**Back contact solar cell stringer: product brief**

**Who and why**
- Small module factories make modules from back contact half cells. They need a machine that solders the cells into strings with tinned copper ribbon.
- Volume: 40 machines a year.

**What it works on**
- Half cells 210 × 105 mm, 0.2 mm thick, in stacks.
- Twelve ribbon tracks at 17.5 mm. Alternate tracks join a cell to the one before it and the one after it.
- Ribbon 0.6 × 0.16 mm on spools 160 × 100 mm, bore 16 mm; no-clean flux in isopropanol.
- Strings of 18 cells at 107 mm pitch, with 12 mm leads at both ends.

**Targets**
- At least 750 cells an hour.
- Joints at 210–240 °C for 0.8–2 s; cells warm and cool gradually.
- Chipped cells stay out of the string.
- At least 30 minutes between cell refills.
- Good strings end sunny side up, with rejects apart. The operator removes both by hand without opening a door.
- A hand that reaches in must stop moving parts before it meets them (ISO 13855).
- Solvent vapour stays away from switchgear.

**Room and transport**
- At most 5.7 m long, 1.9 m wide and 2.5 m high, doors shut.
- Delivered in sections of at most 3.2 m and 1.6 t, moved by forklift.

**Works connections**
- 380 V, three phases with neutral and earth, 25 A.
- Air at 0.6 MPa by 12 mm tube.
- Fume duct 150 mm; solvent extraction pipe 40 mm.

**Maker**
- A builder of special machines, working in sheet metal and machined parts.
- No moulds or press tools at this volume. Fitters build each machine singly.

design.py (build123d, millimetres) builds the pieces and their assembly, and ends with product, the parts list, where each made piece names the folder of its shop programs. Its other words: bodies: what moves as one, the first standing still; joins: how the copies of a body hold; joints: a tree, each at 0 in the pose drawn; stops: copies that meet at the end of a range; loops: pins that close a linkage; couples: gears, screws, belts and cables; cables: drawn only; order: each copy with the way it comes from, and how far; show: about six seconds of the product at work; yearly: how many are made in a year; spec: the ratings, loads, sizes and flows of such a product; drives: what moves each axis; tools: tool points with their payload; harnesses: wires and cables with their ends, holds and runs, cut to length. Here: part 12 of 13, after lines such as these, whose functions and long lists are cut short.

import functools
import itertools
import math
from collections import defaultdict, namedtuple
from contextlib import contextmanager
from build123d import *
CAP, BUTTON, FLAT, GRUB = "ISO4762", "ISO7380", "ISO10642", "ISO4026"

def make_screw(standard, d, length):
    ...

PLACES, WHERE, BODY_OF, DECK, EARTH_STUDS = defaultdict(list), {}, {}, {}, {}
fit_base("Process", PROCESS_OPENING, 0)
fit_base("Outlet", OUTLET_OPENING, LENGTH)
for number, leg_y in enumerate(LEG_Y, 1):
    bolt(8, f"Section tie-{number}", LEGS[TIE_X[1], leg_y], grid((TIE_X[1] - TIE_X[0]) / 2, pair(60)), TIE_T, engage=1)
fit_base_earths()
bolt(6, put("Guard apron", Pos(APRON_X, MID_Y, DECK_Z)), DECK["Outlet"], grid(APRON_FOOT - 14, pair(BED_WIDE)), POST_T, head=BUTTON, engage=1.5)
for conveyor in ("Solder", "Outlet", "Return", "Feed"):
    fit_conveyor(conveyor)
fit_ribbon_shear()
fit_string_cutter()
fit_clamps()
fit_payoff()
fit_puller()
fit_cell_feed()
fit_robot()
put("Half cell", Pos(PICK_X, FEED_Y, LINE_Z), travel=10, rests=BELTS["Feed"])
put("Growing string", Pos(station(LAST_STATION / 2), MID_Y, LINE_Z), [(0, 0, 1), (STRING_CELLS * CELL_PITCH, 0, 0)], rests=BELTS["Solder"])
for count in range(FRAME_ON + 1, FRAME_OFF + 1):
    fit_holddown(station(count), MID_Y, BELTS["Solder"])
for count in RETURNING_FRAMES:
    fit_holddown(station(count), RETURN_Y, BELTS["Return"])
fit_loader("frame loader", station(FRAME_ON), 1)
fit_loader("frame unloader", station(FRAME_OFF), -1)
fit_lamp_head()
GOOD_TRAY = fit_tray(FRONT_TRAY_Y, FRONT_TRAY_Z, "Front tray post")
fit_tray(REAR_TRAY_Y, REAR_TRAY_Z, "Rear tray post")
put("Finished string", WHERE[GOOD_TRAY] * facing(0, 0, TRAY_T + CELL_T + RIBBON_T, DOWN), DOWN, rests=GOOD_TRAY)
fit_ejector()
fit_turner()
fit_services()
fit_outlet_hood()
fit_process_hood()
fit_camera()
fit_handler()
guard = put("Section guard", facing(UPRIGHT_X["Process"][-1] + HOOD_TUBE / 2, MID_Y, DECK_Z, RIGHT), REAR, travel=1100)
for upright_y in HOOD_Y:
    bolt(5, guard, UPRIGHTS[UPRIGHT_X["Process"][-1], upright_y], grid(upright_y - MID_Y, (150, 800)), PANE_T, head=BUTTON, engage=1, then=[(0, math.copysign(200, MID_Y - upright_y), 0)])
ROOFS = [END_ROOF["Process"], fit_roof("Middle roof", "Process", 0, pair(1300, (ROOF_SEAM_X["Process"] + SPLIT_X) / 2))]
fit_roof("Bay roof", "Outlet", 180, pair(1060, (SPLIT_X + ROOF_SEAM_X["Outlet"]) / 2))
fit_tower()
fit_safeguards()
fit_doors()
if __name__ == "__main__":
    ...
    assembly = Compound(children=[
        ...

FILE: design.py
        *[at * make_screw(CAP, 6, 12) for at in PLACES["Cap screw M6x12"]],  # Cap screw M6x12
        *[at * make_screw(CAP, 6, 16) for at in PLACES["Cap screw M6x16"]],  # Cap screw M6x16
        *[at * make_screw(CAP, 6, 20) for at in PLACES["Cap screw M6x20"]],  # Cap screw M6x20
        *[at * make_screw(CAP, 6, 25) for at in PLACES["Cap screw M6x25"]],  # Cap screw M6x25
        *[at * make_screw(CAP, 8, 16) for at in PLACES["Cap screw M8x16"]],  # Cap screw M8x16
        *[at * make_screw(CAP, 8, 20) for at in PLACES["Cap screw M8x20"]],  # Cap screw M8x20
        *[at * make_screw(CAP, 8, 25) for at in PLACES["Cap screw M8x25"]],  # Cap screw M8x25
        *[at * make_screw(CAP, 8, 35) for at in PLACES["Cap screw M8x35"]],  # Cap screw M8x35
        *[at * make_screw(CAP, 8, 40) for at in PLACES["Cap screw M8x40"]],  # Cap screw M8x40
        *[at * make_screw(CAP, 10, 20) for at in PLACES["Cap screw M10x20"]],  # Cap screw M10x20
        *[at * make_screw(CAP, 10, 25) for at in PLACES["Cap screw M10x25"]],  # Cap screw M10x25
        *[at * make_screw(FLAT, 4, 12) for at in PLACES["Countersunk screw M4x12"]],  # Countersunk screw M4x12
        *[at * make_screw(FLAT, 4, 16) for at in PLACES["Countersunk screw M4x16"]],  # Countersunk screw M4x16
        *[at * make_screw(FLAT, 8, 20) for at in PLACES["Countersunk screw M8x20"]],  # Countersunk screw M8x20
        *[at * make_screw(FLAT, 8, 25) for at in PLACES["Countersunk screw M8x25"]],  # Countersunk screw M8x25
        *[at * make_screw(GRUB, 5, 8) for at in PLACES["Set screw M5x8"]],  # Set screw M5x8
    ])
    assert True, "every piece that is fitted has its line above"
